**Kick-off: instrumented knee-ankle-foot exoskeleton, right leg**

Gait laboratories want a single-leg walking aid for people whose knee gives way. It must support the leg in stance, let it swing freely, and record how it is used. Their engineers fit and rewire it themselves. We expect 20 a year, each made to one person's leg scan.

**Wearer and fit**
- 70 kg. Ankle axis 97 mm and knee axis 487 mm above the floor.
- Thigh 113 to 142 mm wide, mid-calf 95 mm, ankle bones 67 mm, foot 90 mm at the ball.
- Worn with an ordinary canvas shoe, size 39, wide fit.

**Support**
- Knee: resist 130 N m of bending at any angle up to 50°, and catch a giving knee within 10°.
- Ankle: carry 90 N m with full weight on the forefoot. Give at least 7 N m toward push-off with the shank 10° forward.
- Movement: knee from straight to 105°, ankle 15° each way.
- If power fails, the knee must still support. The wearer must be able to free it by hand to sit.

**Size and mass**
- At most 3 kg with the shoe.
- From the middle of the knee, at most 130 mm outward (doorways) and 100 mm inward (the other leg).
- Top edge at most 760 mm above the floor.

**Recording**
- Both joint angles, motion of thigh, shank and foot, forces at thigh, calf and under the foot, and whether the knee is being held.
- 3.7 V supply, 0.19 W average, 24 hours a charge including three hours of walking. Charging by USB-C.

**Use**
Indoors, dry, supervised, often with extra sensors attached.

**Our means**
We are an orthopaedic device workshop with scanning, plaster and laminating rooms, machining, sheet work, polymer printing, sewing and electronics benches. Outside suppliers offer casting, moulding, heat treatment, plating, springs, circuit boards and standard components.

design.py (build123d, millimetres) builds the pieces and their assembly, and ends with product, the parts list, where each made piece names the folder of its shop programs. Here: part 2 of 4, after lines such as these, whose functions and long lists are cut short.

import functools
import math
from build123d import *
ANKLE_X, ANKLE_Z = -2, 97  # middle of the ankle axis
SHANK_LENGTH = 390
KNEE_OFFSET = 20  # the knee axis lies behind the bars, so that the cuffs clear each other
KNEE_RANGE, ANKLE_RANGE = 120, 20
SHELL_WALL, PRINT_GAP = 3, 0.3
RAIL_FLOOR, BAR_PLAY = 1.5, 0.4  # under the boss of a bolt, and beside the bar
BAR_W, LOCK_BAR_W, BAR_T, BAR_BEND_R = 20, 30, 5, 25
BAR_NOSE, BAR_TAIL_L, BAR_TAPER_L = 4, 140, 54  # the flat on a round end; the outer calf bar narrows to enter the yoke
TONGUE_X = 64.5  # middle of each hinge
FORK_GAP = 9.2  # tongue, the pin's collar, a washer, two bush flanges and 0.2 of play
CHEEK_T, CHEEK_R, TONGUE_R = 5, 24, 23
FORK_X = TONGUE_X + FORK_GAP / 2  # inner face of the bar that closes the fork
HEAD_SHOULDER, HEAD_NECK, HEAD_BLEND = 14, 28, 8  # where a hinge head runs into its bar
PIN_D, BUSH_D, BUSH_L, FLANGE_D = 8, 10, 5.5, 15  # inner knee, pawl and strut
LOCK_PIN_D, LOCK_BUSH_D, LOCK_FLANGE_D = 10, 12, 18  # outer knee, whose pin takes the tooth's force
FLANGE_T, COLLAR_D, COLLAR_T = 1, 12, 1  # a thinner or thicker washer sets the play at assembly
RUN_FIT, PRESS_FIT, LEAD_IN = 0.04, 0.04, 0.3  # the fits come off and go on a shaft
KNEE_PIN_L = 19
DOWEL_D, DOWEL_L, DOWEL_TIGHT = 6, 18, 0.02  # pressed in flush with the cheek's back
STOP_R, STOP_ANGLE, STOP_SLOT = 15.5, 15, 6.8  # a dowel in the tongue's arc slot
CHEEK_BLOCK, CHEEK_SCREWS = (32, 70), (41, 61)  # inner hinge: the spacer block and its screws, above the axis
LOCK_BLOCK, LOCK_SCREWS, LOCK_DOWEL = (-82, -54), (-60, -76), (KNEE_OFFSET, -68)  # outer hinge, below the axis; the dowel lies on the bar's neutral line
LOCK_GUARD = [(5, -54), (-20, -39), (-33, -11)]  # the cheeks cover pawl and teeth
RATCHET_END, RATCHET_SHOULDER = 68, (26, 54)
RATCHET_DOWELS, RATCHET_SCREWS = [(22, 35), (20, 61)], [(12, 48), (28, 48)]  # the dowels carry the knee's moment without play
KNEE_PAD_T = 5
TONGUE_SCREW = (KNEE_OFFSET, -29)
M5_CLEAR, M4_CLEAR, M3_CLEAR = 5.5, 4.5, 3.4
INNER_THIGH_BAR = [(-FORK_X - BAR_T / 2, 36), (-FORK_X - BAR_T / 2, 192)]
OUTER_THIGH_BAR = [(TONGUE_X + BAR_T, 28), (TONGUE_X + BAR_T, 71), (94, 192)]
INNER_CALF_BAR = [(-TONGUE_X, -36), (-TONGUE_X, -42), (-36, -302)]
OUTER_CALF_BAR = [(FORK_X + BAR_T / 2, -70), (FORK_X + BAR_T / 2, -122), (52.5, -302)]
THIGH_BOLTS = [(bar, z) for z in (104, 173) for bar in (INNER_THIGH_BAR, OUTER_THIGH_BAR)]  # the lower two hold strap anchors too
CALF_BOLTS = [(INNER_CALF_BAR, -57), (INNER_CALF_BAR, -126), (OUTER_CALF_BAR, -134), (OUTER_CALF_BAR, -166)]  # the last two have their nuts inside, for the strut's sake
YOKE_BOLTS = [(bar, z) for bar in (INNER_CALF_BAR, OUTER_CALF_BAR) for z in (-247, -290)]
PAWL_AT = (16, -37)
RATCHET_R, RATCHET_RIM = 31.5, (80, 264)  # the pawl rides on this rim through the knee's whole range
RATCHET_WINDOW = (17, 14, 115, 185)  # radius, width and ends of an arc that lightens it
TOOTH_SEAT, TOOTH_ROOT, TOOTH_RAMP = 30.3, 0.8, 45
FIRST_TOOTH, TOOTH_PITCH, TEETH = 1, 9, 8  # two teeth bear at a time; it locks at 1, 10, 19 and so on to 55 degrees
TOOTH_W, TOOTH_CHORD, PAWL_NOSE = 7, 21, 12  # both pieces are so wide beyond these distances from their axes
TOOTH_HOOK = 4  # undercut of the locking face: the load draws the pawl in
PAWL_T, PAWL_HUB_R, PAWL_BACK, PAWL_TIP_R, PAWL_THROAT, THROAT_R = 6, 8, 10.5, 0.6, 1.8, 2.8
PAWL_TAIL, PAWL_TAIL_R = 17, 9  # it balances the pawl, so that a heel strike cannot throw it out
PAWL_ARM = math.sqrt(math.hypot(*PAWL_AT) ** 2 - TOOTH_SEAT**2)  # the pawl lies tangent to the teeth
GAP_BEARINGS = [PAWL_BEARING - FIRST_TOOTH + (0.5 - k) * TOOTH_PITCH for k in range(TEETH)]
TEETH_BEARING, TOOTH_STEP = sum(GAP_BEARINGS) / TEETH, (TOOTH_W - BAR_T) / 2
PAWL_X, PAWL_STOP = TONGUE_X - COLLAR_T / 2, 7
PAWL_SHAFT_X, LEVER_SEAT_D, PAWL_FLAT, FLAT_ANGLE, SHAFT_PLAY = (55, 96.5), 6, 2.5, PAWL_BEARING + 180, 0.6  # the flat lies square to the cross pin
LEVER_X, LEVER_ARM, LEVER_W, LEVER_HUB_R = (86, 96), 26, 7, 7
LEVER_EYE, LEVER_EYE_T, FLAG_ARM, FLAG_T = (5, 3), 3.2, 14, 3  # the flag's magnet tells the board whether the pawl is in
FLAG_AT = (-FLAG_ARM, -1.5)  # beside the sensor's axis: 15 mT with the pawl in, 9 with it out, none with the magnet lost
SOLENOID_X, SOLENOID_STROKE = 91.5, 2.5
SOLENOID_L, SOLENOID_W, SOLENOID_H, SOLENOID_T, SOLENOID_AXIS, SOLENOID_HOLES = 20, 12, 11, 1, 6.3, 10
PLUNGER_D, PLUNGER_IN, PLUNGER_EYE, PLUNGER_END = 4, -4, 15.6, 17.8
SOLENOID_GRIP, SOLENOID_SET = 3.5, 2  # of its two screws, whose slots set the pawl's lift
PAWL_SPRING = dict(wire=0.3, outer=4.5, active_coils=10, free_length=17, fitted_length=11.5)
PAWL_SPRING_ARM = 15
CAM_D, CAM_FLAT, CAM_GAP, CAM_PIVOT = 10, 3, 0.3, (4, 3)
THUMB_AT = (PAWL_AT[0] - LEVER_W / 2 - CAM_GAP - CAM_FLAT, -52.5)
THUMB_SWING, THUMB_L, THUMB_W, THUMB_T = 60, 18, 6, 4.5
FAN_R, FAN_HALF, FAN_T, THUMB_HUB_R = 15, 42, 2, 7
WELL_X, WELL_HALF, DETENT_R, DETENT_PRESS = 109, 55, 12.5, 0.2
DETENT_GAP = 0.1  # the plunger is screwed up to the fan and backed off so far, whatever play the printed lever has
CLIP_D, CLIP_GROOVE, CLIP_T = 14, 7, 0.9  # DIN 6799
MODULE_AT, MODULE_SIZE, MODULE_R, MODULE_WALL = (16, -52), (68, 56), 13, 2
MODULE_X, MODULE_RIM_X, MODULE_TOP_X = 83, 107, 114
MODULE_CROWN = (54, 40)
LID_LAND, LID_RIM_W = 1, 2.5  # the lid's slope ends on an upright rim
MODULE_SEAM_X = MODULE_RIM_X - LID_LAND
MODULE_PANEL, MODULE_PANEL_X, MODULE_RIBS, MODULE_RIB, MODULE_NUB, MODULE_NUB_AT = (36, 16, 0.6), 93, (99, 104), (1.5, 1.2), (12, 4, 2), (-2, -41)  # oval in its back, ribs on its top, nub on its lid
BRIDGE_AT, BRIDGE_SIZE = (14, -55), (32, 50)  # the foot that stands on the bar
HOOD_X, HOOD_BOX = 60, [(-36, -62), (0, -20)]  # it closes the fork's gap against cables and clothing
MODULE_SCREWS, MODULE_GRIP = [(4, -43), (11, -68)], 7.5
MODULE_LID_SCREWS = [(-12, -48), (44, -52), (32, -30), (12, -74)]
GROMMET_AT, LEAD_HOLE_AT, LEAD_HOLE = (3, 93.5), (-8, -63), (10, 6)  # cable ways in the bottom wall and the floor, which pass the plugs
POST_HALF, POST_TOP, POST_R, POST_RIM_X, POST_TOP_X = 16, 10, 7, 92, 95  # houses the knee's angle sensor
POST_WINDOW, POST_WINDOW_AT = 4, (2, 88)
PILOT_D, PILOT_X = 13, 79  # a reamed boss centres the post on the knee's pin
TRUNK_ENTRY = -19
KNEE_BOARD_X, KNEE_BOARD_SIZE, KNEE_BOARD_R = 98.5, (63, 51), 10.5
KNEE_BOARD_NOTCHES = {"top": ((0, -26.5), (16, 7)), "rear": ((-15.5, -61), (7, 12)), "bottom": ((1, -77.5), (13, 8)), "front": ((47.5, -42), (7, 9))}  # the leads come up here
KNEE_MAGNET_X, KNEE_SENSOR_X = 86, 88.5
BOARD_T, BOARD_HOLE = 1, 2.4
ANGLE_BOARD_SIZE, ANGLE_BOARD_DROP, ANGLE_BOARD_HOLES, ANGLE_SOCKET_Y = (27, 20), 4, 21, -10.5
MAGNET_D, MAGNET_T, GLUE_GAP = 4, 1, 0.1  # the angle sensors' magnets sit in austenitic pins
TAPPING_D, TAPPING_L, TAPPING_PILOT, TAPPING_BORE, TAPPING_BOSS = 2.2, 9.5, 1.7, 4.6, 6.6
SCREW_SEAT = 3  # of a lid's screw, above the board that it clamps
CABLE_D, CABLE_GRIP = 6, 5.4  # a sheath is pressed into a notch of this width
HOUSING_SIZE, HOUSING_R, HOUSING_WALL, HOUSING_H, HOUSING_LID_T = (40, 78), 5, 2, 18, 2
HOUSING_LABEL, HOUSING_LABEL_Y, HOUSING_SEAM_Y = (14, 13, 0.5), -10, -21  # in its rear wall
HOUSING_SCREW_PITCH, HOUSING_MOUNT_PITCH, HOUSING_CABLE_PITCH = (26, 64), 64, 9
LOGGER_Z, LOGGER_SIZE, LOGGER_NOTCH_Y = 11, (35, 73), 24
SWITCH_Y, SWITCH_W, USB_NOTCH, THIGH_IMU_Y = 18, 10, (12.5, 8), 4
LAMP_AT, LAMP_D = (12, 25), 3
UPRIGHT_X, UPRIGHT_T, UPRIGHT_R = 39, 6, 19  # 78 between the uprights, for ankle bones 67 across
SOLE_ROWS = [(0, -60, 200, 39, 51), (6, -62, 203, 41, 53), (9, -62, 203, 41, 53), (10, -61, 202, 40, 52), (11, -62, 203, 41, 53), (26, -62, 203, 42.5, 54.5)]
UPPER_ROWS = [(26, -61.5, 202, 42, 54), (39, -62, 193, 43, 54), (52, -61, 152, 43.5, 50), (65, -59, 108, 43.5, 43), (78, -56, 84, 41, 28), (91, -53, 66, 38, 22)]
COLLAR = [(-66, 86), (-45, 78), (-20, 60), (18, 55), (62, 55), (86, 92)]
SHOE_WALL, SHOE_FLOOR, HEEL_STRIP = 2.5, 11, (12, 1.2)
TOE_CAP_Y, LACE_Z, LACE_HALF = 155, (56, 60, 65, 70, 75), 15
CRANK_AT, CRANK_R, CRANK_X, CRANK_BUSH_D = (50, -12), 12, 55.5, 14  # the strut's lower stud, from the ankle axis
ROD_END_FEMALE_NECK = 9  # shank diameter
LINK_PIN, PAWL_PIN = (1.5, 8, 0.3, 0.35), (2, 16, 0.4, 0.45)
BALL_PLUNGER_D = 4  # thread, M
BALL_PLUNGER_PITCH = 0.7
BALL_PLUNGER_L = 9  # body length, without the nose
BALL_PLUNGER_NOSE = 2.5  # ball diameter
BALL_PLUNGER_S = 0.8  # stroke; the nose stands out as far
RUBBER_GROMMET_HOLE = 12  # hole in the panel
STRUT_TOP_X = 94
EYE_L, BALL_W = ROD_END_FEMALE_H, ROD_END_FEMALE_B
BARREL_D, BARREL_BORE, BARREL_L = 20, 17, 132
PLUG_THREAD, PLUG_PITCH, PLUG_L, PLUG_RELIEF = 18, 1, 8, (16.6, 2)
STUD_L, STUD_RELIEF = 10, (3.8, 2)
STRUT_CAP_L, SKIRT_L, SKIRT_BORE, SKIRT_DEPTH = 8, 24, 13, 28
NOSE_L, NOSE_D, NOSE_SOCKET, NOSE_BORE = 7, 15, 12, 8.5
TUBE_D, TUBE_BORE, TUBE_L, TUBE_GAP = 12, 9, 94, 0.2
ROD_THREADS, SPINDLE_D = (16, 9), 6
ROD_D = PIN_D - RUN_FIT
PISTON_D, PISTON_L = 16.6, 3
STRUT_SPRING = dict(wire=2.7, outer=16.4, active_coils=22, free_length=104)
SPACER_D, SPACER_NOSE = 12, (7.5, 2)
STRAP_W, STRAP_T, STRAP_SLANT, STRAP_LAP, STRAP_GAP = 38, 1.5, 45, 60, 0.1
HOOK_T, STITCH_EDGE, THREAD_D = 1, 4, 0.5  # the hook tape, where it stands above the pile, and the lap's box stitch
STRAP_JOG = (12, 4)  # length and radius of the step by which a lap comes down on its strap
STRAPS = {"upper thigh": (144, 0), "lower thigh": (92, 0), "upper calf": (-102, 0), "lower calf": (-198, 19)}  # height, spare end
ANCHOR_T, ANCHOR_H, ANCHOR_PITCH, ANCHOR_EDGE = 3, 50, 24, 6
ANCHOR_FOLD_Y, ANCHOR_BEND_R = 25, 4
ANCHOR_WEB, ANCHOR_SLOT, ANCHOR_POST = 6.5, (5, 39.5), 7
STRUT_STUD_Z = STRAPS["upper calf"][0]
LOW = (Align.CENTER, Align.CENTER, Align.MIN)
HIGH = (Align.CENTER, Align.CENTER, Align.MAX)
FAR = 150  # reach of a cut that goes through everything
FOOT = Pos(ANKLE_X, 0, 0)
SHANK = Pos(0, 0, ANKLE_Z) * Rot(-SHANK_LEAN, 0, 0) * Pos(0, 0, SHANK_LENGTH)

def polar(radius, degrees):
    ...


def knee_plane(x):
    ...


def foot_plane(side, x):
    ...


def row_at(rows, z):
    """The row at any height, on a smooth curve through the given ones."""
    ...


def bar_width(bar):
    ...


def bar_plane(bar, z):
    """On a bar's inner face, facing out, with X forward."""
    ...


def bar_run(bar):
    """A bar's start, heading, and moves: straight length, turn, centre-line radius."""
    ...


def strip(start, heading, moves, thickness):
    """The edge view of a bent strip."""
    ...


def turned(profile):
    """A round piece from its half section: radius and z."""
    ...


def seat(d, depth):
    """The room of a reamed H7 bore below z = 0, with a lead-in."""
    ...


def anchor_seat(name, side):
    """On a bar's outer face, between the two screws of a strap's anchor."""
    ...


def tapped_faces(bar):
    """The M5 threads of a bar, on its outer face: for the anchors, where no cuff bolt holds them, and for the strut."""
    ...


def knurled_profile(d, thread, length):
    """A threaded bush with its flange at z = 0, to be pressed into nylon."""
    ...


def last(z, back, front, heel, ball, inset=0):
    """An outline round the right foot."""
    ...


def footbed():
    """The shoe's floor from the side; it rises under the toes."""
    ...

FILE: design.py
@functools.cache
def shoe_skin():
    with BuildPart() as skin:
        add(Solid.make_loft([last(*row, -HEEL_STRIP[1]) for row in UPPER_ROWS]))
        Box(HEEL_STRIP[0], FAR, 2 * FAR, align=(Align.CENTER, Align.MAX, Align.CENTER), mode=Mode.INTERSECT)
        add(Solid.make_loft([last(*row) for row in UPPER_ROWS]))
        with BuildSketch(Plane.YZ):
            with BuildLine():
                Spline(COLLAR)
                Polyline(COLLAR[-1], (COLLAR[-1][0], FAR), (COLLAR[0][0], FAR), COLLAR[0])
            make_face()
        extrude(amount=FAR, both=True, mode=Mode.SUBTRACT)
        lining = [(z, back, front - 7 * (k > 1), heel, ball) for k, (z, back, front, heel, ball) in enumerate(UPPER_ROWS)]
        add(Solid.make_loft([last(*row, SHOE_WALL) for row in lining]), mode=Mode.SUBTRACT)
    return skin.part


def make_sneaker_sole():
    with BuildPart() as sole:
        add(Solid.make_loft([last(*row) for row in SOLE_ROWS], ruled=True))
        with BuildPart(mode=Mode.SUBTRACT):
            extrude(Face(last(0, *UPPER_ROWS[0][1:], SHOE_WALL)), FAR, dir=(0, 0, 1))
            with BuildSketch(Plane.YZ):
                Polygon(*footbed(), (footbed()[-1][0], FAR), (footbed()[0][0], FAR), align=None)
            extrude(amount=FAR, both=True, mode=Mode.INTERSECT)
    return sole.part


def make_sneaker_upper():
    with BuildPart() as upper:
        add(shoe_skin())
        split(bisect_by=Plane.XZ.offset(-TOE_CAP_Y))
    return upper.part


def make_sneaker_toe_cap():
    with BuildPart() as cap:
        add(shoe_skin())
        split(bisect_by=Plane.XZ.offset(-TOE_CAP_Y), keep=Keep.BOTTOM)
    return cap.part


def lace(z):
    outline = last(z, *row_at(UPPER_ROWS, z))
    share = LACE_HALF / outline.length
    return [outline @ at + Vector(0, 1, lift) for at, lift in ((share, 2), (0, 2.5), (1 - share, 2))]


# Knee hinges and side bars


def head(radius, end, guard=None, end_r=3):
    """A hinge's disc, run out into the width of a bar, up or down to end. The lock's has a guard, and the wider bar."""
    way, half = math.copysign(1, end), (LOCK_BAR_W if guard else BAR_W) / 2
    front, rear = KNEE_OFFSET + half, KNEE_OFFSET - half
    back = guard or [(rear, way * HEAD_NECK)]

    def touch(point, turn):
        return polar(radius, math.degrees(math.atan2(point[1], point[0]) + turn * way * math.acos(radius / math.hypot(*point))))

    shoulder = (front, way * HEAD_SHOULDER)
    corners = [touch(shoulder, -1), shoulder, (front, end), (rear, end), *back, touch(back[-1], 1)]
    with BuildSketch() as outline:
        with BuildLine():
            Polyline(corners)
            ThreePointArc(corners[-1], (0, -way * radius), corners[0])
        make_face()
        for points, size in (([shoulder, *back], HEAD_BLEND), (corners[2:4], end_r)):
            if size:
                fillet([v for v in outline.vertices() if any(math.dist((v.X, v.Y), p) < 0.01 for p in points)], size)
    return outline.sketch


def stop_at(way):
    """The stop dowel, in a fork that runs up (1) or down (-1) from the axis."""
    return polar(STOP_R, -way * STOP_ANGLE)


def stop_slot(way):
    """The arc slot of a tongue that runs up (1) or down (-1); the dowel meets its ends at 0 and 120 degrees."""
    play = math.degrees((STOP_SLOT - DOWEL_D) / 2 / STOP_R)
    with BuildSketch() as slot:
        SlotArc(CenterArc((0, 0), STOP_R, way * (STOP_ANGLE - play), -way * (KNEE_RANGE - 2 * play), mode=Mode.PRIVATE), STOP_SLOT)
    return slot.sketch


def bar_end_r(bar):
    return ((BAR_W if bar is OUTER_CALF_BAR else bar_width(bar)) - BAR_NOSE) / 2


def bar_waist():
    """What the outer calf bar loses round its tail; X runs along it, and its end lies at the origin."""
    wide, narrow, neck = LOCK_BAR_W / 2, BAR_W / 2, BAR_TAPER_L - BAR_TAIL_L
    with BuildSketch() as tail:
        Polygon((-BAR_TAIL_L, -wide), (neck, -narrow), (0, -narrow), (0, narrow), (neck, narrow), (-BAR_TAIL_L, wide), align=None)
        fillet(tail.vertices().group_by(Axis.X)[-1], bar_end_r(OUTER_CALF_BAR))
    with BuildSketch() as waist:
        with Locations((-BAR_TAIL_L, 0)):
            Rectangle(FAR, 2 * LOCK_BAR_W, align=(Align.MIN, Align.CENTER))
        add(tail.sketch, mode=Mode.SUBTRACT)
    return waist.sketch


def side_bar(bar, outline):
    """A flat bar bent to the leg, with round ends, a hole at each bolt and a thread at each screw."""
    with BuildPart() as piece:
        extrude(Plane.XZ * strip(*bar_run(bar), BAR_T), bar_width(bar) / 2, both=True)
        if bar is OUTER_CALF_BAR:
            end, before = (Vector(x, 0, z) for x, z in (bar[-1], bar[-2]))
            extrude(Plane(end, end - before, bar_plane(bar, bar[-1][1]).z_dir) * bar_waist(), BAR_T, both=True, mode=Mode.SUBTRACT)
        else:
            ends = piece.edges().filter_by(lambda edge: abs(edge.length - BAR_T) < 0.001).sort_by(Axis.Z, reverse=bar[-1][1] > 0)
            fillet(ends[:2] + ([] if outline else ends[-2:]), bar_end_r(bar))
        if outline:
            extrude(knee_plane(bar[0][0]) * outline, BAR_T / 2, both=True)
        with Locations(plain_faces(bar)):
            Hole(M5_CLEAR / 2, 2 * BAR_T)
        with Locations(tapped_faces(bar)):
            Hole(2.5, 2 * BAR_T)  # M5
        for at, d in bar_bores(bar):
            with Locations(bar_seat(bar, at)):
                add(seat(d, BAR_T), mode=Mode.SUBTRACT)
    return piece.part


def plain_faces(bar):
    """The clearance holes of a bar."""
    hinge = CHEEK_SCREWS if bar is INNER_THIGH_BAR else LOCK_SCREWS if bar is OUTER_CALF_BAR else ()
    heights = [*hinge, *(z for owner, z in THIGH_BOLTS + CALF_BOLTS + YOKE_BOLTS if owner is bar)]
    return [bar_plane(bar, z).offset(BAR_T) for z in heights] + [bar_seat(bar, at) for at in RATCHET_SCREWS if bar is OUTER_THIGH_BAR]


def bar_bores(bar):
    """The reamed holes of a bar: place from the knee axis, and diameter."""
    if bar is INNER_THIGH_BAR:
        return [((0, 0), BUSH_D), (stop_at(1), DOWEL_D)]
    if bar is OUTER_THIGH_BAR:
        return [(at, DOWEL_D - DOWEL_TIGHT) for at in RATCHET_DOWELS]
    return [((0, 0), PIN_D)] if bar is INNER_CALF_BAR else lock_bores()


def bar_seat(bar, at):
    """A place on a hinge head, on the face toward the leg."""
    inward = Vector(-math.copysign(1, bar[0][0]), 0, 0)
    return Plane(knee_plane(bar[0][0]).from_local_coords(at) + inward * BAR_T / 2, z_dir=inward)


def make_inner_thigh_bar():
    return side_bar(INNER_THIGH_BAR, head(CHEEK_R, INNER_THIGH_BAR[0][1], end_r=0))


def make_outer_thigh_bar():
    return side_bar(OUTER_THIGH_BAR, None)


def make_inner_calf_bar():
    bar = INNER_CALF_BAR
    with BuildPart() as piece:
        add(side_bar(bar, head(TONGUE_R, bar[0][1], end_r=0)))
        with BuildSketch(knee_plane(bar[0][0])):
            add(stop_slot(-1))
        extrude(amount=BAR_T / 2, both=True, mode=Mode.SUBTRACT)
        with Locations(bar_seat(bar, TONGUE_SCREW)):
            Hole(2, BAR_T)  # M4
    return piece.part


def make_outer_calf_bar():
    bar = OUTER_CALF_BAR
    with BuildPart() as piece:
        add(side_bar(bar, head(CHEEK_R, bar[0][1], LOCK_GUARD, 0)))
        with Locations([bar_seat(bar, at) for at in MODULE_SCREWS]):
            Hole(1.5, BAR_T)  # M3
    return piece.part


def lock_bores(tight=0):
    """The dowels are tight in the cheek, and locate the bar."""
    return [((0, 0), LOCK_BUSH_D), (stop_at(-1), DOWEL_D - tight), (PAWL_AT, BUSH_D), (LOCK_DOWEL, DOWEL_D - tight)]


def bore_top(at, block):
    return CHEEK_T + FORK_GAP * (block[0] < at[1] < block[1])


def block_outline(outline, block):
    """The part of a cheek's outline that stands up as the fork's spacer."""
    with BuildSketch() as spacer:
        add(outline)
        with Locations((KNEE_OFFSET, sum(block) / 2)):
            Rectangle(FAR, block[1] - block[0], mode=Mode.INTERSECT)
    return spacer.sketch


def cheek(outline, block, bores, screws):
    with BuildPart() as piece:
        extrude(outline, CHEEK_T, dir=(0, 0, 1))
        extrude(block_outline(outline, block), CHEEK_T + FORK_GAP, dir=(0, 0, 1))
        for at, d in bores:
            with Locations((*at, bore_top(at, block))):
                CounterSinkHole(d / 2, d / 2 + LEAD_IN, counter_sink_angle=90)  # H7
        with Locations([(KNEE_OFFSET, z, CHEEK_T + FORK_GAP) for z in screws]):
            Hole(2.5)  # M5
    return piece.part


def make_hinge_cheek():
    """Drawn tail down, as the lock body is; it is fitted turned over."""
    low, high = CHEEK_BLOCK
    return cheek(head(CHEEK_R, -high), (-high, -low), [((0, 0), BUSH_D), lock_bores(DOWEL_TIGHT)[1]], [-z for z in CHEEK_SCREWS])


def make_lock_body():
    return cheek(head(CHEEK_R, LOCK_BLOCK[0], LOCK_GUARD), LOCK_BLOCK, lock_bores(DOWEL_TIGHT), LOCK_SCREWS)


def vee(centre, radius, low, high):
    """The corner of two lines that leave it at these angles and touch a circle."""
    return Vector(centre) - Vector(polar(radius / math.sin(math.radians(high - low) / 2), (low + high) / 2))


def ratchet_outline(gaps=GAP_BEARINGS):
    corner = vee((TOOTH_SEAT, 0), TOOTH_ROOT, TOOTH_HOOK, 90 - TOOTH_RAMP)
    with BuildSketch() as gap:
        Polygon(corner, corner + Vector(polar(4, TOOTH_HOOK)), corner + Vector(polar(5, 90 - TOOTH_RAMP)), align=None)
        fillet(gap.vertices().sort_by(Axis.X)[0], TOOTH_ROOT)
    rim = [polar(RATCHET_R, angle) for angle in RATCHET_RIM]
    front, (low, high) = KNEE_OFFSET + LOCK_BAR_W / 2, RATCHET_SHOULDER
    leaves = RATCHET_RIM[1] + math.degrees(math.acos(TONGUE_R / RATCHET_R))
    meets = math.degrees(math.atan2(low, front) - math.acos(TONGUE_R / math.hypot(front, low)))
    tail = [(front, low), (front, high), (KNEE_OFFSET + DOWEL_D, RATCHET_END), (KNEE_OFFSET - DOWEL_D, RATCHET_END), (rim[0][0], high)]
    with BuildSketch() as outline:
        with BuildLine():
            ThreePointArc(rim[0], (-RATCHET_R, 0), rim[1])
            Line(rim[1], polar(TONGUE_R, leaves))
            RadiusArc(polar(TONGUE_R, leaves), polar(TONGUE_R, meets), -TONGUE_R)
            Polyline(polar(TONGUE_R, meets), *tail, rim[0])
        make_face()
        fillet([v for v in outline.vertices() if v.Y > low - 1], HEAD_BLEND)
        for bearing in gaps:
            add(gap.sketch.rotate(Axis.Z, bearing), mode=Mode.SUBTRACT)
    return outline.sketch


def ratchet_window():
    radius, width, start, end = RATCHET_WINDOW
    with BuildSketch() as window:
        SlotArc(CenterArc((0, 0), radius, start, end - start, mode=Mode.PRIVATE), width)
    return window.sketch


def make_ratchet():
    """Its toothed segment stands proud on both sides."""
    top = TOOTH_STEP + BAR_T
    with BuildPart() as ratchet:
        with BuildSketch():
            add(ratchet_outline())
            add([stop_slot(1), ratchet_window()], mode=Mode.SUBTRACT)
        extrude(amount=TOOTH_W)
        with Locations([Rot(0, 0, TEETH_BEARING) * Pos(TOOTH_CHORD, 0, z) for z in (0, top)]):
            Box(FAR, 2 * FAR, TOOTH_STEP, align=(Align.MAX, Align.CENTER, Align.MIN), mode=Mode.SUBTRACT)
        for at, d in [((0, 0), LOCK_PIN_D), *((at, DOWEL_D) for at in RATCHET_DOWELS)]:
            with Locations((*at, top)):
                CounterSinkHole(d / 2, d / 2 + LEAD_IN, counter_sink_angle=90)  # H7
        with Locations([(*at, top) for at in RATCHET_SCREWS]):
            Hole(2.5)  # M5
    return ratchet.part


def pawl_outline():
    """The nose points to -X, and lifts toward -Y. Its two teeth are the ratchet's gaps, less their play."""
    turns = (-TOOTH_PITCH / 2, TOOTH_PITCH / 2)
    faces, ramps = [turn + TOOTH_HOOK - 90 for turn in turns], [turn - TOOTH_RAMP for turn in turns]
    far, near = (vee(Vector(-PAWL_ARM, TOOTH_SEAT) + Vector(polar(TOOTH_SEAT, turn - 90)), PAWL_TIP_R, face, ramp) for turn, face, ramp in zip(turns, faces, ramps))
    down_to = lambda tip, angle, y: tip + Vector(polar((y - tip.Y) / math.sin(math.radians(angle)), angle))
    across = Vector(polar(1, faces[1] + 90))
    valley = far + Vector(polar((near - far).dot(across) / Vector(polar(1, ramps[0])).dot(across), ramps[0]))
    throat, heel, waist = down_to(near, ramps[1], -PAWL_THROAT), down_to(far, faces[0], -PAWL_BACK), (-PAWL_ARM / 2, 0)
    shoulder = polar(PAWL_HUB_R, 180 - math.degrees(math.acos(2 * PAWL_HUB_R / PAWL_ARM)))
    tail = Vector(PAWL_TAIL, PAWL_TAIL_R - PAWL_BACK)
    top = 90 + math.degrees(math.atan2(tail.Y, tail.X))
    with BuildSketch() as outline:
        with BuildLine():
            Polyline(shoulder, waist, throat, near, valley, far, heel, (PAWL_TAIL, -PAWL_BACK))
            ThreePointArc((PAWL_TAIL, -PAWL_BACK), tail + Vector(PAWL_TAIL_R, 0), tail + Vector(polar(PAWL_TAIL_R, top)))
            Line(tail + Vector(polar(PAWL_TAIL_R, top)), polar(PAWL_HUB_R, top))
            RadiusArc(polar(PAWL_HUB_R, top), shoulder, -PAWL_HUB_R)
        make_face()
        for corner, radius in ((waist, HEAD_BLEND), (throat, THROAT_R), (heel, THROAT_R), (valley, TOOTH_ROOT), (near, PAWL_TIP_R), (far, PAWL_TIP_R)):
            fillet(outline.vertices().sort_by_distance(Vector(corner))[0], radius)
    return outline.sketch


def make_pawl():
    with BuildPart() as pawl:
        extrude(pawl_outline(), TOOTH_W, dir=(0, 0, 1))
        with Locations((-PAWL_NOSE, 0, PAWL_T)):  # room for the shaft's collar
            Box(FAR, FAR, TOOTH_W, align=(Align.MIN, Align.CENTER, Align.MIN), mode=Mode.SUBTRACT)
        with Locations((0, 0, PAWL_T)):
            CounterSinkHole(PIN_D / 2, PIN_D / 2 + LEAD_IN, counter_sink_angle=90)  # H7
        with Locations(across_shaft(PAWL_T / 2, 90)):
            Cylinder(PAWL_PIN[0] / 2, 3 * PAWL_BACK, mode=Mode.SUBTRACT)  # the cross pin clocks it on its shaft
    return pawl.part


def pin_profile(low, high, grip, fit, d=PIN_D):
    """Two journals and, about z = 0, the seat for a tongue or the pawl, with the collar that stops it."""
    journal, collar, rim = (d - RUN_FIT) / 2, grip / 2 + COLLAR_T, (d + COLLAR_D - PIN_D) / 2
    seat = [(journal, -grip / 2), (fit / 2, LEAD_IN - grip / 2), (fit / 2, grip / 2)] if fit > d else [(journal, grip / 2)]
    return [(0, low), (journal - 0.4, low), (journal, low + 0.4), *seat, (rim, grip / 2), (rim, collar), (journal, collar), (journal, high - 0.4), (journal - 0.4, high), (0, high)]


def knee_pin_profile():
    return pin_profile(-KNEE_PIN_L / 2, KNEE_PIN_L / 2, BAR_T, PIN_D + PRESS_FIT)


def make_knee_pin():
    return turned(knee_pin_profile())


def sensor_pin_profile():
    """Beyond its fork it steps down for the module's post."""
    step, end, post = KNEE_PIN_L / 2, KNEE_MAGNET_X - TONGUE_X, (PIN_D - RUN_FIT) / 2
    return [*pin_profile(-step, step, BAR_T, LOCK_PIN_D + PRESS_FIT, LOCK_PIN_D)[:-1], (post, step), (post, end - 0.4), (post - 0.4, end), (0, end)]


def make_sensor_pin():
    with BuildPart() as pin:
        add(turned(sensor_pin_profile()))
        with Locations((0, 0, KNEE_MAGNET_X - TONGUE_X)):
            Cylinder((MAGNET_D + GLUE_GAP) / 2, MAGNET_T, align=HIGH, mode=Mode.SUBTRACT)
    return pin.part


def pawl_shaft_profile():
    """It steps down for the release lever."""
    low, step, high = (x - PAWL_X for x in (PAWL_SHAFT_X[0], LEVER_X[0], PAWL_SHAFT_X[1]))
    seat = LEVER_SEAT_D / 2
    return [*pin_profile(low, step, PAWL_T, PIN_D)[:-1], (seat, step), (seat, high - 0.4), (seat - 0.4, high), (0, high)]


def make_pawl_shaft():
    with BuildPart() as shaft:
        add(turned(pawl_shaft_profile()))
        with Locations((PAWL_FLAT, 0, LEVER_X[0] - PAWL_X)):
            Box(5, 10, FAR, align=(Align.MIN, Align.CENTER, Align.MIN), mode=Mode.SUBTRACT)  # for the lever's set screw
        with Locations(across_shaft(0, 0)):
            Cylinder(PAWL_PIN[0] / 2, 2 * PIN_D, mode=Mode.SUBTRACT)
    return shaft.part


def knee_pad_outline():
    with BuildSketch() as outline:
        Circle(CHEEK_R)
    return outline.sketch


def make_knee_pad():
    with BuildPart() as pad:
        extrude(knee_pad_outline(), KNEE_PAD_T)
    return pad.part


# Knee module: z is the distance along x from the middle of the knee


def across_shaft(z, angle=FLAT_ANGLE):
    """On the pawl's axis, facing the way of a set screw."""
    return Plane((0, 0, z), (0, 0, 1), (*polar(1, angle), 0)).location


def make_release_lever():
    height = LEVER_X[1] - LEVER_X[0]
    with BuildPart() as lever:
        with BuildSketch():
            Circle(LEVER_HUB_R)
            Rectangle(LEVER_W, PAWL_SPRING_ARM + 4, align=(Align.CENTER, Align.MAX))
        extrude(amount=height)
        with BuildSketch():
            Rectangle(LEVER_W, LEVER_ARM, align=(Align.CENTER, Align.MAX))
            with Locations((LEVER_W / 2, -LEVER_ARM)):
                RectangleRounded(LEVER_EYE[0] + 5, LEVER_EYE[1] + 4, 2, align=(Align.MAX, Align.CENTER))
            with Locations((LINK_PIN[0] / 2, -LEVER_ARM)):  # the plunger's pin pulls it; the cam lifts it without the plunger
                RectangleRounded(*LEVER_EYE, 0.7, align=(Align.MAX, Align.CENTER), mode=Mode.SUBTRACT)
        extrude(amount=LEVER_EYE_T)
        with BuildSketch(Plane.XY.offset(height)):
            SlotCenterPoint(Vector(FLAG_AT) / 2, FLAG_AT, LEVER_W)
        extrude(amount=-FLAG_T)
        with Locations((*FLAG_AT, height)):
            Hole((MAGNET_D + PRINT_GAP) / 2, MAGNET_T)
        with Locations(Location((LEVER_W / 2, -PAWL_SPRING_ARM, SOLENOID_X - LEVER_X[0]), (0, 90, 0))):
            Cone(1.6, 1.2, 1.5, align=LOW)  # centres the spring
        with BuildSketch(Plane.XY.rotated((0, 0, FLAT_ANGLE))):  # sits on the shaft's flat
            Circle((LEVER_SEAT_D + PRINT_GAP) / 2)
            with Locations((PAWL_FLAT + PRINT_GAP / 2, 0)):
                Rectangle(5, 10, align=(Align.MIN, Align.CENTER), mode=Mode.SUBTRACT)
        extrude(amount=height, mode=Mode.SUBTRACT)
        with Locations(across_shaft(height / 2)):
            Cylinder(2, 2 * LEVER_HUB_R, align=LOW, mode=Mode.SUBTRACT)  # M3 insert
    return lever.part


def sector(radius, half):
    """About +X."""
    with BuildSketch() as fan:
        with BuildLine():
            Polyline(polar(radius, half), (0, 0), polar(radius, -half))
            ThreePointArc(polar(radius, -half), (radius, 0), polar(radius, half))
        make_face()
    return fan.sketch

def make_thumb_lever():
    """It points to +X; z = 0 is the floor of its well. A ball drops into a dimple under the fan at each setting."""
    floor, groove = MODULE_X + MODULE_WALL - WELL_X, -MODULE_WALL
    with BuildPart() as lever:
        with BuildSketch():
            Circle(THUMB_HUB_R)
            add(sector(FAN_R, FAN_HALF))
        extrude(amount=FAN_T)
        with BuildSketch():
            with Locations((THUMB_L / 2, 0)):
                SlotCenterToCenter(THUMB_L, THUMB_W)
        extrude(amount=THUMB_T)
        fillet(lever.faces().sort_by(Axis.Z)[-1].edges(), 1)
        Cylinder(CAM_D / 2, -floor - 1, align=HIGH)
        Cylinder(CAM_PIVOT[0] / 2, CAM_PIVOT[1] - floor, align=HIGH)
        with BuildSketch(Plane.XY.offset(groove)):
            Circle(CAM_D)
            Circle(CLIP_GROOVE / 2, mode=Mode.SUBTRACT)
        extrude(amount=-CLIP_T - PRINT_GAP, mode=Mode.SUBTRACT)
        with Locations(Pos(0, 0, LEVER_X[1] + 1 - WELL_X) * Rot(0, 0, -THUMB_SWING / 2) * Pos(CAM_FLAT, 0)):
            Box(CAM_D, 2 * CAM_D, -2 * floor, align=(Align.MIN, Align.CENTER, Align.MAX), mode=Mode.SUBTRACT)
        dimple = BALL_PLUNGER_S - DETENT_PRESS - DETENT_GAP + (math.sqrt(2) - 1) * BALL_PLUNGER_NOSE / 2
        with Locations([polar(DETENT_R, side * THUMB_SWING / 2) for side in (-1, 1)]):
            Cone(dimple, 0, dimple, align=LOW, mode=Mode.SUBTRACT)
    return lever.part


def well_outline(grow=0):
    """The thumb lever's recess, with room for a finger; its walls stop the fan."""
    with BuildSketch() as outline:
        Circle(THUMB_HUB_R + 0.5)
        add(sector(FAN_R + 0.5, FAN_HALF + THUMB_SWING / 2))
        add(sector(THUMB_L + THUMB_W / 2 + 1, WELL_HALF))
        if grow:
            offset(amount=grow)
    return Pos(*THUMB_AT) * outline.sketch


SOLENOID = Plane((PAWL_AT[0] + PLUNGER_EYE + SOLENOID_STROKE, PAWL_AT[1] - LEVER_ARM - SOLENOID_AXIS, SOLENOID_X), (-1, 0, 0), (0, 1, 0))
PAWL_SPRING_SEAT = Plane((PAWL_AT[0] + LEVER_W / 2, PAWL_AT[1] - PAWL_SPRING_ARM, SOLENOID_X), (0, 1, 0), (1, 0, 0))
GROMMET = Plane((GROMMET_AT[0], MODULE_AT[1] - MODULE_SIZE[1] / 2, GROMMET_AT[1]), (1, 0, 0), (0, 1, 0))


def angle_board_holes():
    return [(side * ANGLE_BOARD_HOLES / 2, 0) for side in (-1, 1)]


def module_outline(inset=0):
    with BuildSketch() as outline:
        with Locations(MODULE_AT):
            RectangleRounded(MODULE_SIZE[0] - 2 * inset, MODULE_SIZE[1] - 2 * inset, MODULE_R - inset)
    return outline.sketch


def post_outline(inset=0):
    with BuildSketch() as outline:
        with Locations((0, POST_TOP - inset)):
            RectangleRounded(2 * (POST_HALF - inset), POST_TOP + 35 - 2 * inset, POST_R - inset, align=(Align.CENTER, Align.MAX))
    return outline.sketch


def hood_outline(grow):
    """A part of the lock's guard, grown."""
    (back, low), (front, high) = HOOD_BOX
    with BuildSketch() as outline:
        add(head(CHEEK_R, LOCK_BLOCK[0], LOCK_GUARD))
        offset(amount=grow)
        with Locations((back, low)):
            Rectangle(front - back, high - low, align=Align.MIN, mode=Mode.INTERSECT)
    return outline.sketch


def make_module_case():
    bar, floor = FORK_X + BAR_T, MODULE_X + MODULE_WALL
    back, top = MODULE_AT[0] - MODULE_SIZE[0] / 2, MODULE_AT[1] + MODULE_SIZE[1] / 2
    with BuildPart() as case:
        extrude(Plane.XY.offset(MODULE_X) * module_outline(), MODULE_SEAM_X - MODULE_X)
        extrude(Plane.XY.offset(MODULE_X) * post_outline(), POST_RIM_X - MODULE_X)
        with BuildSketch(Plane.XY.offset(bar)):
            with Locations(BRIDGE_AT):
                RectangleRounded(*BRIDGE_SIZE, 9)
            add(module_outline(1), mode=Mode.INTERSECT)
        extrude(amount=MODULE_X - bar)
        with BuildSketch(Plane.XY.offset(bar)):
            add(hood_outline(BAR_PLAY + MODULE_WALL))
        extrude(amount=MODULE_WALL, dir=(0, 0, 1))
        with BuildSketch(Plane.XY.offset(bar)):
            add(hood_outline(BAR_PLAY + MODULE_WALL))
            add(hood_outline(BAR_PLAY), mode=Mode.SUBTRACT)
        extrude(amount=bar - HOOD_X, dir=(0, 0, -1))
        with Locations([(POST_HALF + 1, top, x) for x in MODULE_RIBS]):
            Box(MODULE_SIZE[0] / 2 - MODULE_R - 1, MODULE_RIB[1], MODULE_RIB[0], align=(Align.MIN, Align.MIN, Align.CENTER))
        with BuildSketch(Plane((back, MODULE_AT[1], MODULE_PANEL_X), (0, 1, 0), (1, 0, 0))):
            SlotOverall(*MODULE_PANEL[:2])
        extrude(amount=MODULE_PANEL[2], mode=Mode.SUBTRACT)
        extrude(Plane.XY.offset(floor) * module_outline(MODULE_WALL), FAR, mode=Mode.SUBTRACT)
        extrude(Plane.XY.offset(floor) * post_outline(MODULE_WALL), POST_RIM_X - floor, mode=Mode.SUBTRACT)
        with BuildSketch(Plane.XY.offset(floor)):  # the solenoid's shelf
            with Locations((SOLENOID.origin.X, SOLENOID.origin.Y)):
                Rectangle(SOLENOID_L, 12, align=(Align.CENTER, Align.MAX))
            add(module_outline(1), mode=Mode.INTERSECT)
        extrude(amount=SOLENOID_W + 0.5)
        for width, reach in ((2.4, SOLENOID_GRIP), (4.6, -10)):  # M2 shanks and heads
            with BuildSketch(SOLENOID.offset(-SOLENOID_GRIP)):
                with GridLocations(SOLENOID_HOLES, 0, 2, 1):
                    SlotCenterToCenter(SOLENOID_SET, width)
            extrude(amount=reach, mode=Mode.SUBTRACT)
        with Locations(PAWL_SPRING_SEAT.offset(PAWL_SPRING["fitted_length"])):
            with Locations((0, floor - SOLENOID_X, 0)):
                Box(7, 10, 2.5, align=(Align.CENTER, Align.MIN, Align.MIN))
            Cone(1.2, 1.6, 1.5, align=HIGH)  # centres the spring
        with Locations(Pos(*PAWL_AT, floor) * Rot(0, 0, PAWL_STOP) * Pos(LEVER_W / 2, -PAWL_SPRING_ARM)):
            Box(4, 8, LEVER_EYE_T, align=(Align.MIN, Align.CENTER, Align.MIN))  # stops the release lever
        with Locations((*THUMB_AT, floor)):
            Hole((CAM_PIVOT[0] + PRINT_GAP) / 2, CAM_PIVOT[1] + 0.5)
        for places, level in ((MODULE_LID_SCREWS, KNEE_BOARD_X), (angle_board_holes(), KNEE_SENSOR_X)):
            with Locations([(*at, level) for at in places]):
                Cylinder(TAPPING_BOSS / 2, level - floor, align=HIGH)
                Cylinder(TAPPING_PILOT / 2, TAPPING_L - 1, align=HIGH, mode=Mode.SUBTRACT)
        with Locations((0, 0, PILOT_X)):
            Cylinder(PILOT_D / 2, MODULE_X - PILOT_X, align=LOW)
            with Locations(Rot(180, 0, 0)):
                add(seat(PIN_D, floor - PILOT_X), mode=Mode.SUBTRACT)
        with Locations((*PAWL_AT, bar)):
            Cylinder(PIN_D / 2 + SHAFT_PLAY, floor - bar, align=LOW, mode=Mode.SUBTRACT)
        with Locations([(KNEE_OFFSET, z, bar) for z in LOCK_SCREWS]):  # room for the hinge screws' heads
            Cylinder(5.3, 3.5, align=LOW, mode=Mode.SUBTRACT)
        with Locations([(*at, floor) for at in MODULE_SCREWS]):
            CounterBoreHole(M3_CLEAR / 2, 3.1, floor - bar - MODULE_GRIP)
        with Locations(Pos(*PAWL_AT) * across_shaft(sum(LEVER_X) / 2)):
            Cylinder(1.75, 20, align=LOW, mode=Mode.SUBTRACT)  # a key reaches the lever's set screw
        with Locations((-POST_HALF, TRUNK_ENTRY, POST_RIM_X)):
            Box(3 * MODULE_WALL, CABLE_GRIP, CABLE_D + 0.2, align=HIGH, mode=Mode.SUBTRACT)
        with Locations((-POST_HALF, *POST_WINDOW_AT)):
            Box(2 * MODULE_WALL + 0.4, POST_WINDOW, POST_WINDOW, mode=Mode.SUBTRACT)
        with Locations(GROMMET):
            Cylinder(RUBBER_GROMMET_HOLE / 2, 3 * MODULE_WALL, mode=Mode.SUBTRACT)
        with BuildSketch(Plane.XY.offset(floor)):
            with Locations(LEAD_HOLE_AT):
                RectangleRounded(*LEAD_HOLE, 1.5)
        extrude(amount=-MODULE_WALL, mode=Mode.SUBTRACT)
    return case.part


def lid_form(inset, top):
    with BuildPart() as form:
        with BuildSketch(Plane.XY.offset(MODULE_RIM_X)):
            add(module_outline(inset))
        with BuildSketch(Plane.XY.offset(top)):
            with Locations((MODULE_AT[0], MODULE_AT[1] + 3)):
                RectangleRounded(MODULE_CROWN[0] - inset / 2, MODULE_CROWN[1] - inset / 2, MODULE_R - 4)
        loft(ruled=True)
    return form.part


def make_module_lid():
    board, under = KNEE_BOARD_X + BOARD_T, WELL_X - MODULE_WALL
    with BuildSketch(Plane.XY.offset(board)) as bosses:
        with Locations(MODULE_LID_SCREWS):
            Circle(TAPPING_BOSS / 2 + 0.4)
        add(module_outline(MODULE_WALL + 0.2), mode=Mode.INTERSECT)
    with BuildPart() as lid:
        add(lid_form(0, MODULE_TOP_X))
        with BuildPart(mode=Mode.SUBTRACT):
            add(lid_form(LID_RIM_W, MODULE_TOP_X - MODULE_WALL))
            extrude(Plane.XY.offset(under) * well_outline(MODULE_WALL), FAR, dir=(0, 0, 1), mode=Mode.SUBTRACT)
            extrude(bosses.sketch, FAR, dir=(0, 0, 1), mode=Mode.SUBTRACT)  # the bosses run up into the roof
        with BuildSketch(Plane.XY.offset(MODULE_SEAM_X)):
            add(module_outline())
            add(module_outline(LID_RIM_W), mode=Mode.SUBTRACT)
        extrude(amount=LID_LAND)
        extrude(bosses.sketch, MODULE_RIM_X - board, dir=(0, 0, 1))
        with BuildSketch(Plane.XY.offset(MODULE_TOP_X)):
            with Locations(MODULE_NUB_AT):
                SlotOverall(*MODULE_NUB[:2])
        extrude(amount=MODULE_NUB[2], taper=20)
        extrude(Plane.XY.offset(WELL_X) * well_outline(), FAR, dir=(0, 0, 1), mode=Mode.SUBTRACT)
        with Locations((THUMB_AT[0] + DETENT_R, THUMB_AT[1], WELL_X)):
            Cylinder(BALL_PLUNGER_D + 0.5, BALL_PLUNGER_L - 1, align=HIGH)
            Hole((BALL_PLUNGER_D - BALL_PLUNGER_PITCH) / 2, BALL_PLUNGER_L)  # core hole, tapped M4
        with Locations((*THUMB_AT, WELL_X)):
            Hole((CAM_D + PRINT_GAP) / 2, MODULE_WALL)
        with Locations([(*at, MODULE_TOP_X) for at in MODULE_LID_SCREWS]):
            CounterBoreHole(BOARD_HOLE / 2, TAPPING_BORE / 2, MODULE_TOP_X - board - SCREW_SEAT, MODULE_TOP_X - board)
    return lid.part


def make_sensor_cap():
    board = KNEE_SENSOR_X + BOARD_T
    with BuildPart() as cap:
        with BuildSketch(Plane.XY.offset(POST_RIM_X)):
            add(post_outline())
            add(module_outline(-0.2), mode=Mode.SUBTRACT)
        extrude(amount=POST_TOP_X - POST_RIM_X)
        with Locations([(*at, POST_TOP_X) for at in angle_board_holes()]):
            Cylinder(TAPPING_BOSS / 2, POST_TOP_X - board, align=HIGH)
            CounterBoreHole(BOARD_HOLE / 2, TAPPING_BORE / 2, POST_TOP_X - board - SCREW_SEAT)
    return cap.part


# Thigh housing and boards


def make_housing():
    width, length = HOUSING_SIZE
    with BuildPart() as box:
        with BuildSketch():
            RectangleRounded(width, length, HOUSING_R)
        extrude(amount=HOUSING_H)
        with BuildSketch(Plane.XY.offset(HOUSING_WALL)):
            RectangleRounded(width - 2 * HOUSING_WALL, length - 2 * HOUSING_WALL, HOUSING_R - HOUSING_WALL)
        extrude(amount=HOUSING_H, mode=Mode.SUBTRACT)
        with Locations((0, 0, LOGGER_Z)):
            with GridLocations(*HOUSING_SCREW_PITCH, 2, 2):
                Cylinder(TAPPING_BOSS / 2, LOGGER_Z - HOUSING_WALL, align=HIGH)
                Cylinder(TAPPING_PILOT / 2, LOGGER_Z - HOUSING_WALL, align=HIGH, mode=Mode.SUBTRACT)
        with GridLocations(0, HOUSING_MOUNT_PITCH, 1, 2):
            Cylinder(M3_CLEAR / 2, 3 * HOUSING_WALL, mode=Mode.SUBTRACT)
        with Locations((0, -length / 2, HOUSING_H)):  # the notches grip both cables
            with GridLocations(HOUSING_CABLE_PITCH, 0, 2, 1):
                Box(CABLE_GRIP, 3 * HOUSING_WALL, CABLE_D + 0.2, align=HIGH, mode=Mode.SUBTRACT)
        with Locations((0, length / 2, HOUSING_H)):
            Box(USB_NOTCH[0], 3 * HOUSING_WALL, USB_NOTCH[1], align=HIGH, mode=Mode.SUBTRACT)  # takes a USB-C plug
        with Locations((width / 2, SWITCH_Y, HOUSING_H)):
            Box(3 * HOUSING_WALL, SWITCH_W, 7, align=HIGH, mode=Mode.SUBTRACT)  # main switch; its window also lets out the buzzer's sound
        with Locations((-width / 2, HOUSING_LABEL_Y, HOUSING_H / 2)):
            Box(2 * HOUSING_LABEL[2], *HOUSING_LABEL[:2], mode=Mode.SUBTRACT)
        with Locations((-width / 2, HOUSING_SEAM_Y, 0)):
            Box(2 * HOUSING_LABEL[2], 1, HOUSING_H, align=LOW, mode=Mode.SUBTRACT)
    return box.part


def make_housing_lid():
    board, top = LOGGER_Z + BOARD_T, HOUSING_H + HOUSING_LID_T
    with BuildPart() as lid:
        with BuildSketch(Plane.XY.offset(HOUSING_H)):
            RectangleRounded(*HOUSING_SIZE, HOUSING_R)
        extrude(amount=HOUSING_LID_T)
        fillet(lid.faces().sort_by(Axis.Z)[-1].edges(), 1.5)
        with BuildSketch(Plane.XY.offset(HOUSING_H)):  # two lips locate it
            with GridLocations(HOUSING_SIZE[0] - 2 * (HOUSING_WALL + PRINT_GAP) - HOUSING_LID_T, 0, 2, 1):
                Rectangle(HOUSING_LID_T, HOUSING_SIZE[1] - 2 * HOUSING_R)
        extrude(amount=-1, taper=20)
        with Locations((0, 0, top)):
            with GridLocations(*HOUSING_SCREW_PITCH, 2, 2):
                Cylinder(TAPPING_BOSS / 2, top - board, align=HIGH)
                CounterBoreHole(BOARD_HOLE / 2, TAPPING_BORE / 2, top - board - SCREW_SEAT)
        with Locations((*LAMP_AT, top)):
            Hole((LAMP_D + GLUE_GAP) / 2)
    return lid.part


def make_logger_board():
    with BuildPart() as board:
        with BuildSketch():
            RectangleRounded(*LOGGER_SIZE, 3)
            with Locations((-LOGGER_SIZE[0] / 2, LOGGER_NOTCH_Y)):
                SlotOverall(8, 5, mode=Mode.SUBTRACT)  # the cell's leads come up here
            with GridLocations(*HOUSING_SCREW_PITCH, 2, 2):
                Circle(BOARD_HOLE / 2, mode=Mode.SUBTRACT)
        extrude(amount=BOARD_T)
    return board.part


def knee_board_at(at):
    """A place in the module, as the knee board has it."""
    return at[0] - MODULE_AT[0], at[1] - MODULE_AT[1]


def make_knee_board():
    with BuildPart() as board:
        with BuildSketch():
            RectangleRounded(*KNEE_BOARD_SIZE, KNEE_BOARD_R)
            with Locations([knee_board_at(at) for at in MODULE_LID_SCREWS]):
                Circle(BOARD_HOLE / 2, mode=Mode.SUBTRACT)
            with Locations(knee_board_at(THUMB_AT)):
                Circle(CAM_D / 2 + 0.8, mode=Mode.SUBTRACT)
            for at, size in KNEE_BOARD_NOTCHES.values():
                with Locations(knee_board_at(at)):
                    RectangleRounded(*size, 1.5, mode=Mode.SUBTRACT)
        extrude(amount=BOARD_T)
    return board.part


def make_angle_board():
    with BuildPart() as board:
        with BuildSketch() as outline:
            with Locations((0, -ANGLE_BOARD_DROP)):
                Rectangle(*ANGLE_BOARD_SIZE)
            fillet(outline.vertices().group_by(Axis.Y)[0], 9)
            fillet(outline.vertices().group_by(Axis.Y)[-1], 4)
            with GridLocations(ANGLE_BOARD_HOLES, 0, 2, 1):
                Circle(BOARD_HOLE / 2, mode=Mode.SUBTRACT)
        extrude(amount=BOARD_T)
    return board.part


# Strut: z runs up along it

CRANK_BALL = foot_plane(1, CRANK_X + BALL_W / 2).location * Pos(*CRANK_AT)
STRUT_LOW, STRUT_HIGH = (FOOT * CRANK_BALL).position, (SHANK * Pos(STRUT_TOP_X, 0, STRUT_STUD_Z)).position
STRUT_L = (STRUT_HIGH - STRUT_LOW).length
STRUT = Plane(STRUT_LOW, Vector(0, 1, 0).cross(STRUT_HIGH - STRUT_LOW), STRUT_HIGH - STRUT_LOW).location
BARREL_TOP = STRUT_L - EYE_L - STRUT_CAP_L
BARREL_LOW = BARREL_TOP - BARREL_L
TUBE_LOW = BARREL_LOW - NOSE_L + NOSE_SOCKET - TUBE_L
ROD_LOW = EYE_L - STUD_L
SPINDLE_L = BARREL_L - PLUG_L - SKIRT_L
UPRIGHT_STRUT_L = (Vector(STRUT_TOP_X, 0, ANKLE_Z + SHANK_LENGTH + STRUT_STUD_Z) - STRUT_LOW).length  # the spring centres the upright shank
ROD_SHOULDER = round(BARREL_LOW + PLUG_L + UPRIGHT_STRUT_L - STRUT_L - ROD_LOW, 1)
ROD_L = ROD_SHOULDER + SPINDLE_L + ROD_THREADS[1]
PISTONS = [ROD_LOW + ROD_SHOULDER, BARREL_TOP - SKIRT_L - PISTON_L]  # leaning forward, the shank presses the lower one up with the rod's shoulder
PUSH_OFF_SPRING = dict(STRUT_SPRING, fitted_length=round(PISTONS[1] - PISTONS[0] - PISTON_L, 2))
SPACER_L = STRUT_TOP_X - BALL_W / 2 - FORK_X - BAR_T - ANCHOR_T


def threaded_end(d, shoulder, length, relief):
    """Half section from a shoulder over its relief to the tip of a thread; length is signed."""
    way = math.copysign(1, length)
    neck, tip = shoulder + way * relief[1], shoulder + length
    return [(relief[0] / 2, shoulder), (relief[0] / 2, neck), (d / 2, neck), (d / 2, tip - way * 0.6), (d / 2 - 0.6, tip)]


def strut_cap_profile():
    """Below its thread a skirt stops the upper piston."""
    plug, stud = threaded_end(PLUG_THREAD, 0, -PLUG_L, PLUG_RELIEF), threaded_end(5, STRUT_CAP_L, STUD_L, STUD_RELIEF)
    skirt = [(0, -SKIRT_L), (PLUG_RELIEF[0] / 2, -SKIRT_L), (PLUG_RELIEF[0] / 2, -PLUG_L)]
    return [*skirt, *reversed(plug[:-1]), (BARREL_D / 2, 0), (BARREL_D / 2, STRUT_CAP_L - 3), (ROD_END_FEMALE_NECK / 2 + 0.5, STRUT_CAP_L), *stud, (0, STRUT_CAP_L + STUD_L)]


def make_strut_cap():
    with BuildPart() as cap:
        add(turned(strut_cap_profile()))
        with Locations((0, 0, -SKIRT_L)):
            Cylinder(SKIRT_BORE / 2, SKIRT_DEPTH, align=LOW, mode=Mode.SUBTRACT)  # room for the rod's nut
    return cap.part


def strut_nose_profile():
    return [(0, -NOSE_L), (NOSE_D / 2, -NOSE_L), (BARREL_D / 2, -3), (BARREL_D / 2, 0), *threaded_end(PLUG_THREAD, 0, PLUG_L, PLUG_RELIEF), (0, PLUG_L)]


def make_strut_nose():
    with BuildPart() as nose:
        add(turned(strut_nose_profile()))
        Cylinder(NOSE_BORE / 2, FAR, mode=Mode.SUBTRACT)
        with Locations((0, 0, -NOSE_L)):
            Cylinder((TUBE_D + TUBE_GAP) / 2, NOSE_SOCKET, align=LOW, mode=Mode.SUBTRACT)
    return nose.part


def make_strut_barrel():
    with BuildPart() as barrel:
        Cylinder(BARREL_D / 2, BARREL_L, align=LOW)
        Cylinder(BARREL_BORE / 2, BARREL_L, align=LOW, mode=Mode.SUBTRACT)
        with Locations((0, 0, 0), (0, 0, BARREL_L)):
            Cylinder(PLUG_THREAD / 2, 2 * (PLUG_L + 1), mode=Mode.SUBTRACT)  # M18 x 1
    return barrel.part


def make_strut_tube():
    with BuildPart() as tube:
        Cylinder(TUBE_D / 2, TUBE_L, align=LOW)
        Cylinder(TUBE_BORE / 2, TUBE_L, align=LOW, mode=Mode.SUBTRACT)
        with Locations(Rot(180, 0, 0)):
            add(seat(BUSH_D, BUSH_L + 1), mode=Mode.SUBTRACT)
    return tube.part


def strut_rod_profile():
    """The spindle carries spring and pistons between its shoulder and its nut."""
    low, high = ROD_THREADS[0], ROD_L - ROD_THREADS[1]
    shank = [(ROD_D / 2, low), (ROD_D / 2, ROD_SHOULDER), (SPINDLE_D / 2, ROD_SHOULDER), (SPINDLE_D / 2, high)]
    return [(0, 0), *reversed(threaded_end(5, low, -ROD_THREADS[0], STUD_RELIEF)), *shank, *threaded_end(5, high, ROD_THREADS[1], STUD_RELIEF), (0, ROD_L)]


def make_strut_rod():
    return turned(strut_rod_profile())


def piston_profile():
    r, bore = PISTON_D / 2, SPINDLE_D / 2 + 0.05
    return [(bore, 0), (r - 0.2, 0), (r, 0.2), (r, PISTON_L - 0.2), (r - 0.2, PISTON_L), (bore, PISTON_L)]


def make_strut_piston():
    return turned(piston_profile())


def spacer_profile():
    nose, nose_l = SPACER_NOSE[0] / 2, SPACER_NOSE[1]
    return [(M5_CLEAR / 2, 0), (SPACER_D / 2, 0), (SPACER_D / 2, 3), (nose, SPACER_L - nose_l), (nose, SPACER_L), (M5_CLEAR / 2, SPACER_L)]


def make_strut_spacer():
    return turned(spacer_profile())


def crank_bush_profile():
    length, (nose, nose_l) = CRANK_X - UPRIGHT_X, SPACER_NOSE
    return [*knurled_profile(CRANK_BUSH_D, 5, length - nose_l), (nose / 2, length - nose_l), (nose / 2, length), (2.5, length)]


def make_crank_bush():
    return turned(crank_bush_profile())  # M5 through


def ring(bore, outside, height):
    with BuildPart() as piece:
        Cylinder(outside / 2, height, align=LOW)
        Cylinder(bore / 2, height, align=LOW, mode=Mode.SUBTRACT)
    return piece.part


def coil_spring(spring):
    return ring(spring["outer"] - 2 * spring["wire"], spring["outer"], spring["fitted_length"])


def make_push_off_spring():
    return coil_spring(PUSH_OFF_SPRING)


def make_pawl_spring():
    return coil_spring(PAWL_SPRING)


# Straps: sewn round the inner anchor's post, across the front of the leg, round the outer post, and back; there a sewn-on hook tape grips their pile


def anchor_fold(name, side):
    """An anchor's plate and its upright flange, each as a plane on the inner face: the origin is the middle of the fold, X runs on from it, Y along it."""
    seat = anchor_seat(name, side)
    corner, facing = seat.from_local_coords((ANCHOR_FOLD_Y, 0)), Vector(side * math.cos(math.radians(STRAP_SLANT)), math.sin(math.radians(STRAP_SLANT)))
    fold = seat.z_dir.cross(facing).normalized()
    return [Plane(corner, fold.cross(normal), normal) for normal in (seat.z_dir, facing)]


def anchor_bend(name, side):
    """The fold's angle, and how far it reaches to each side."""
    plate, flange = anchor_fold(name, side)
    angle = plate.z_dir.get_angle(flange.z_dir)
    return angle, ANCHOR_BEND_R * math.tan(math.radians(angle / 2))


def anchor_post(name, side):
    """On the flange's inner face, at the post's rear edge, with X level."""
    flange, reach = anchor_fold(name, side)[1], anchor_bend(name, side)[1]
    ahead = Vector(-side * math.sin(math.radians(STRAP_SLANT)), math.cos(math.radians(STRAP_SLANT)))
    web = (reach + ANCHOR_WEB + abs(flange.x_dir.Z) * ANCHOR_SLOT[1] / 2) / flange.x_dir.dot(ahead)
    return Plane(flange.origin + ahead * (web + ANCHOR_SLOT[0]), ahead, flange.z_dir)


def anchor_faces(name, side):
    """The outlines of plate and flange, in their planes."""
    (plate, flange), reach = anchor_fold(name, side), anchor_bend(name, side)[1]
    seat, post = (base.to_local_coords(plane.origin) for base, plane in ((plate, anchor_seat(name, side)), (flange, anchor_post(name, side))))
    skews = [math.degrees(math.atan2(plane.x_dir.dot(base.y_dir), plane.x_dir.dot(base.x_dir))) for base, plane in ((plate, anchor_seat(name, side)), (flange, anchor_post(name, side)))]
    on_plate, on_flange = (Pos(at.X, at.Y) * Rot(0, 0, skew) for at, skew in zip((seat, post), skews))
    half, foot, neck = ANCHOR_H / 2, ANCHOR_PITCH / 2 + ANCHOR_EDGE, LOCK_BAR_W / 2
    with BuildSketch() as base:
        corners = [(on_plate * Pos(x, y)).position for x, y in ((neck, foot), (-ANCHOR_EDGE, foot), (-ANCHOR_EDGE, -foot), (neck, -foot))]
        Polygon((-reach, half), *corners, (-reach, -half), align=None)
        fillet([base.vertices().sort_by_distance(corner)[0] for corner in corners[1:3]], ANCHOR_EDGE)
        with Locations([on_plate * Pos(0, up * ANCHOR_PITCH / 2) for up in ((-1, 1) if skews[0] else (-1, 0, 1))]):  # the strut's screw passes a square one's middle
            Circle(M5_CLEAR / 2, mode=Mode.SUBTRACT)
    with BuildSketch() as eye:
        corners = [(on_flange * Pos(ANCHOR_POST, y)).position for y in (-half, half)]
        Polygon((reach, half), (reach, -half), *corners, align=None)
        fillet([eye.vertices().sort_by_distance(corner)[0] for corner in corners], 4)
        with Locations(on_flange):
            RectangleRounded(*ANCHOR_SLOT, 1, align=(Align.MAX, Align.CENTER), mode=Mode.SUBTRACT)
    return base.sketch, eye.sketch


def anchor(name, side):
    """Drawn in the plane of its plate."""
    (base, eye), (angle, reach) = anchor_faces(name, side), anchor_bend(name, side)
    with BuildPart() as piece:
        extrude(base, ANCHOR_T, dir=(0, 0, 1))
        with BuildSketch(Plane.YZ.offset(-reach)):
            Rectangle(ANCHOR_H, ANCHOR_T, align=(Align.CENTER, Align.MIN))
        revolve(axis=Axis((-reach, 0, -ANCHOR_BEND_R), (0, 1, 0)), revolution_arc=angle)
        flange = Plane.XY.rotated((0, angle, 0))
        extrude(flange * eye, ANCHOR_T, dir=flange.z_dir)
    return piece.part


def make_square_anchor():
    return anchor("upper thigh", -1)


def make_outer_thigh_anchor():
    return anchor("upper thigh", 1)


def make_inner_calf_anchor():
    return anchor("lower calf", -1)


def make_outer_calf_anchor():
    return anchor("lower calf", 1)


STRAP_LOOP, STRAP_CLEAR = (ANCHOR_T + STRAP_T) / 2 + STRAP_GAP, ANCHOR_POST + 1  # radius and length of a turn round a post
STRAP_TURN = 180 - 2 * STRAP_SLANT


def strap_arc(name):
    """Over the front of the leg: centre, radius, and the straight runs from the inner and to the outer post."""
    posts = [anchor_post(name, side).offset(ANCHOR_T / 2) for side in (-1, 1)]
    leaves, meets = posts[0].origin + posts[0].z_dir * STRAP_LOOP, posts[1].origin - posts[1].z_dir * STRAP_LOOP
    span, out = meets - leaves, posts[0].x_dir
    legs = [(span.X / out.X + way * span.Y / out.Y) / 2 for way in (1, -1)]  # to and from the corner of both lines
    tangent = min(legs) - ANCHOR_POST - STRAP_JOG[0] - 2
    radius = tangent * math.tan(math.radians(STRAP_SLANT))
    first, second = (leg - tangent for leg in legs)
    centre = leaves + out * first - posts[0].z_dir * radius
    return Vector(centre.X, centre.Y), radius, first, second


def strap_jog(layer):
    """The length and slant of the step from a post down to a ply that lies so far off the strap."""
    (length, bend), drop = STRAP_JOG, 2 * STRAP_LOOP - layer
    ramp = math.sqrt(length**2 + drop**2 - 4 * bend * drop)
    return ramp, math.degrees(math.atan2(drop - 2 * bend, length) + math.atan2(2 * bend, ramp))


def strap_run(name):
    """A strap's start, heading, and moves: straight length, turn, centre-line radius."""
    (centre, radius, first, second), (length, bend), spare = strap_arc(name), STRAP_JOG, STRAPS[name][1]
    under, over = STRAP_T + STRAP_GAP, STRAP_T + STRAP_GAP + HOOK_T
    lap, (ramp, slant) = math.degrees(STRAP_LAP / radius), strap_jog(under)
    sewn = [(2, lap, radius - under), (first - STRAP_CLEAR - length, slant, bend), (ramp, -slant, bend), (STRAP_CLEAR, -180, STRAP_LOOP)]
    ramp, slant = strap_jog(over)
    back = [(STRAP_CLEAR, slant, bend), (ramp, -slant, bend), (second - STRAP_CLEAR - length, STRAP_TURN, radius + over), (first + (ANCHOR_SLOT[0] + ANCHOR_WEB + spare if spare else -ANCHOR_POST), 0, 0)]
    heading = 270 - STRAP_SLANT - lap
    start = centre + Vector(polar(radius - under, heading - 90)) - Vector(polar(2, heading))
    return (start.X, start.Y), heading, [*sewn, (first, -STRAP_TURN, radius), (second, 180, STRAP_LOOP), *back]
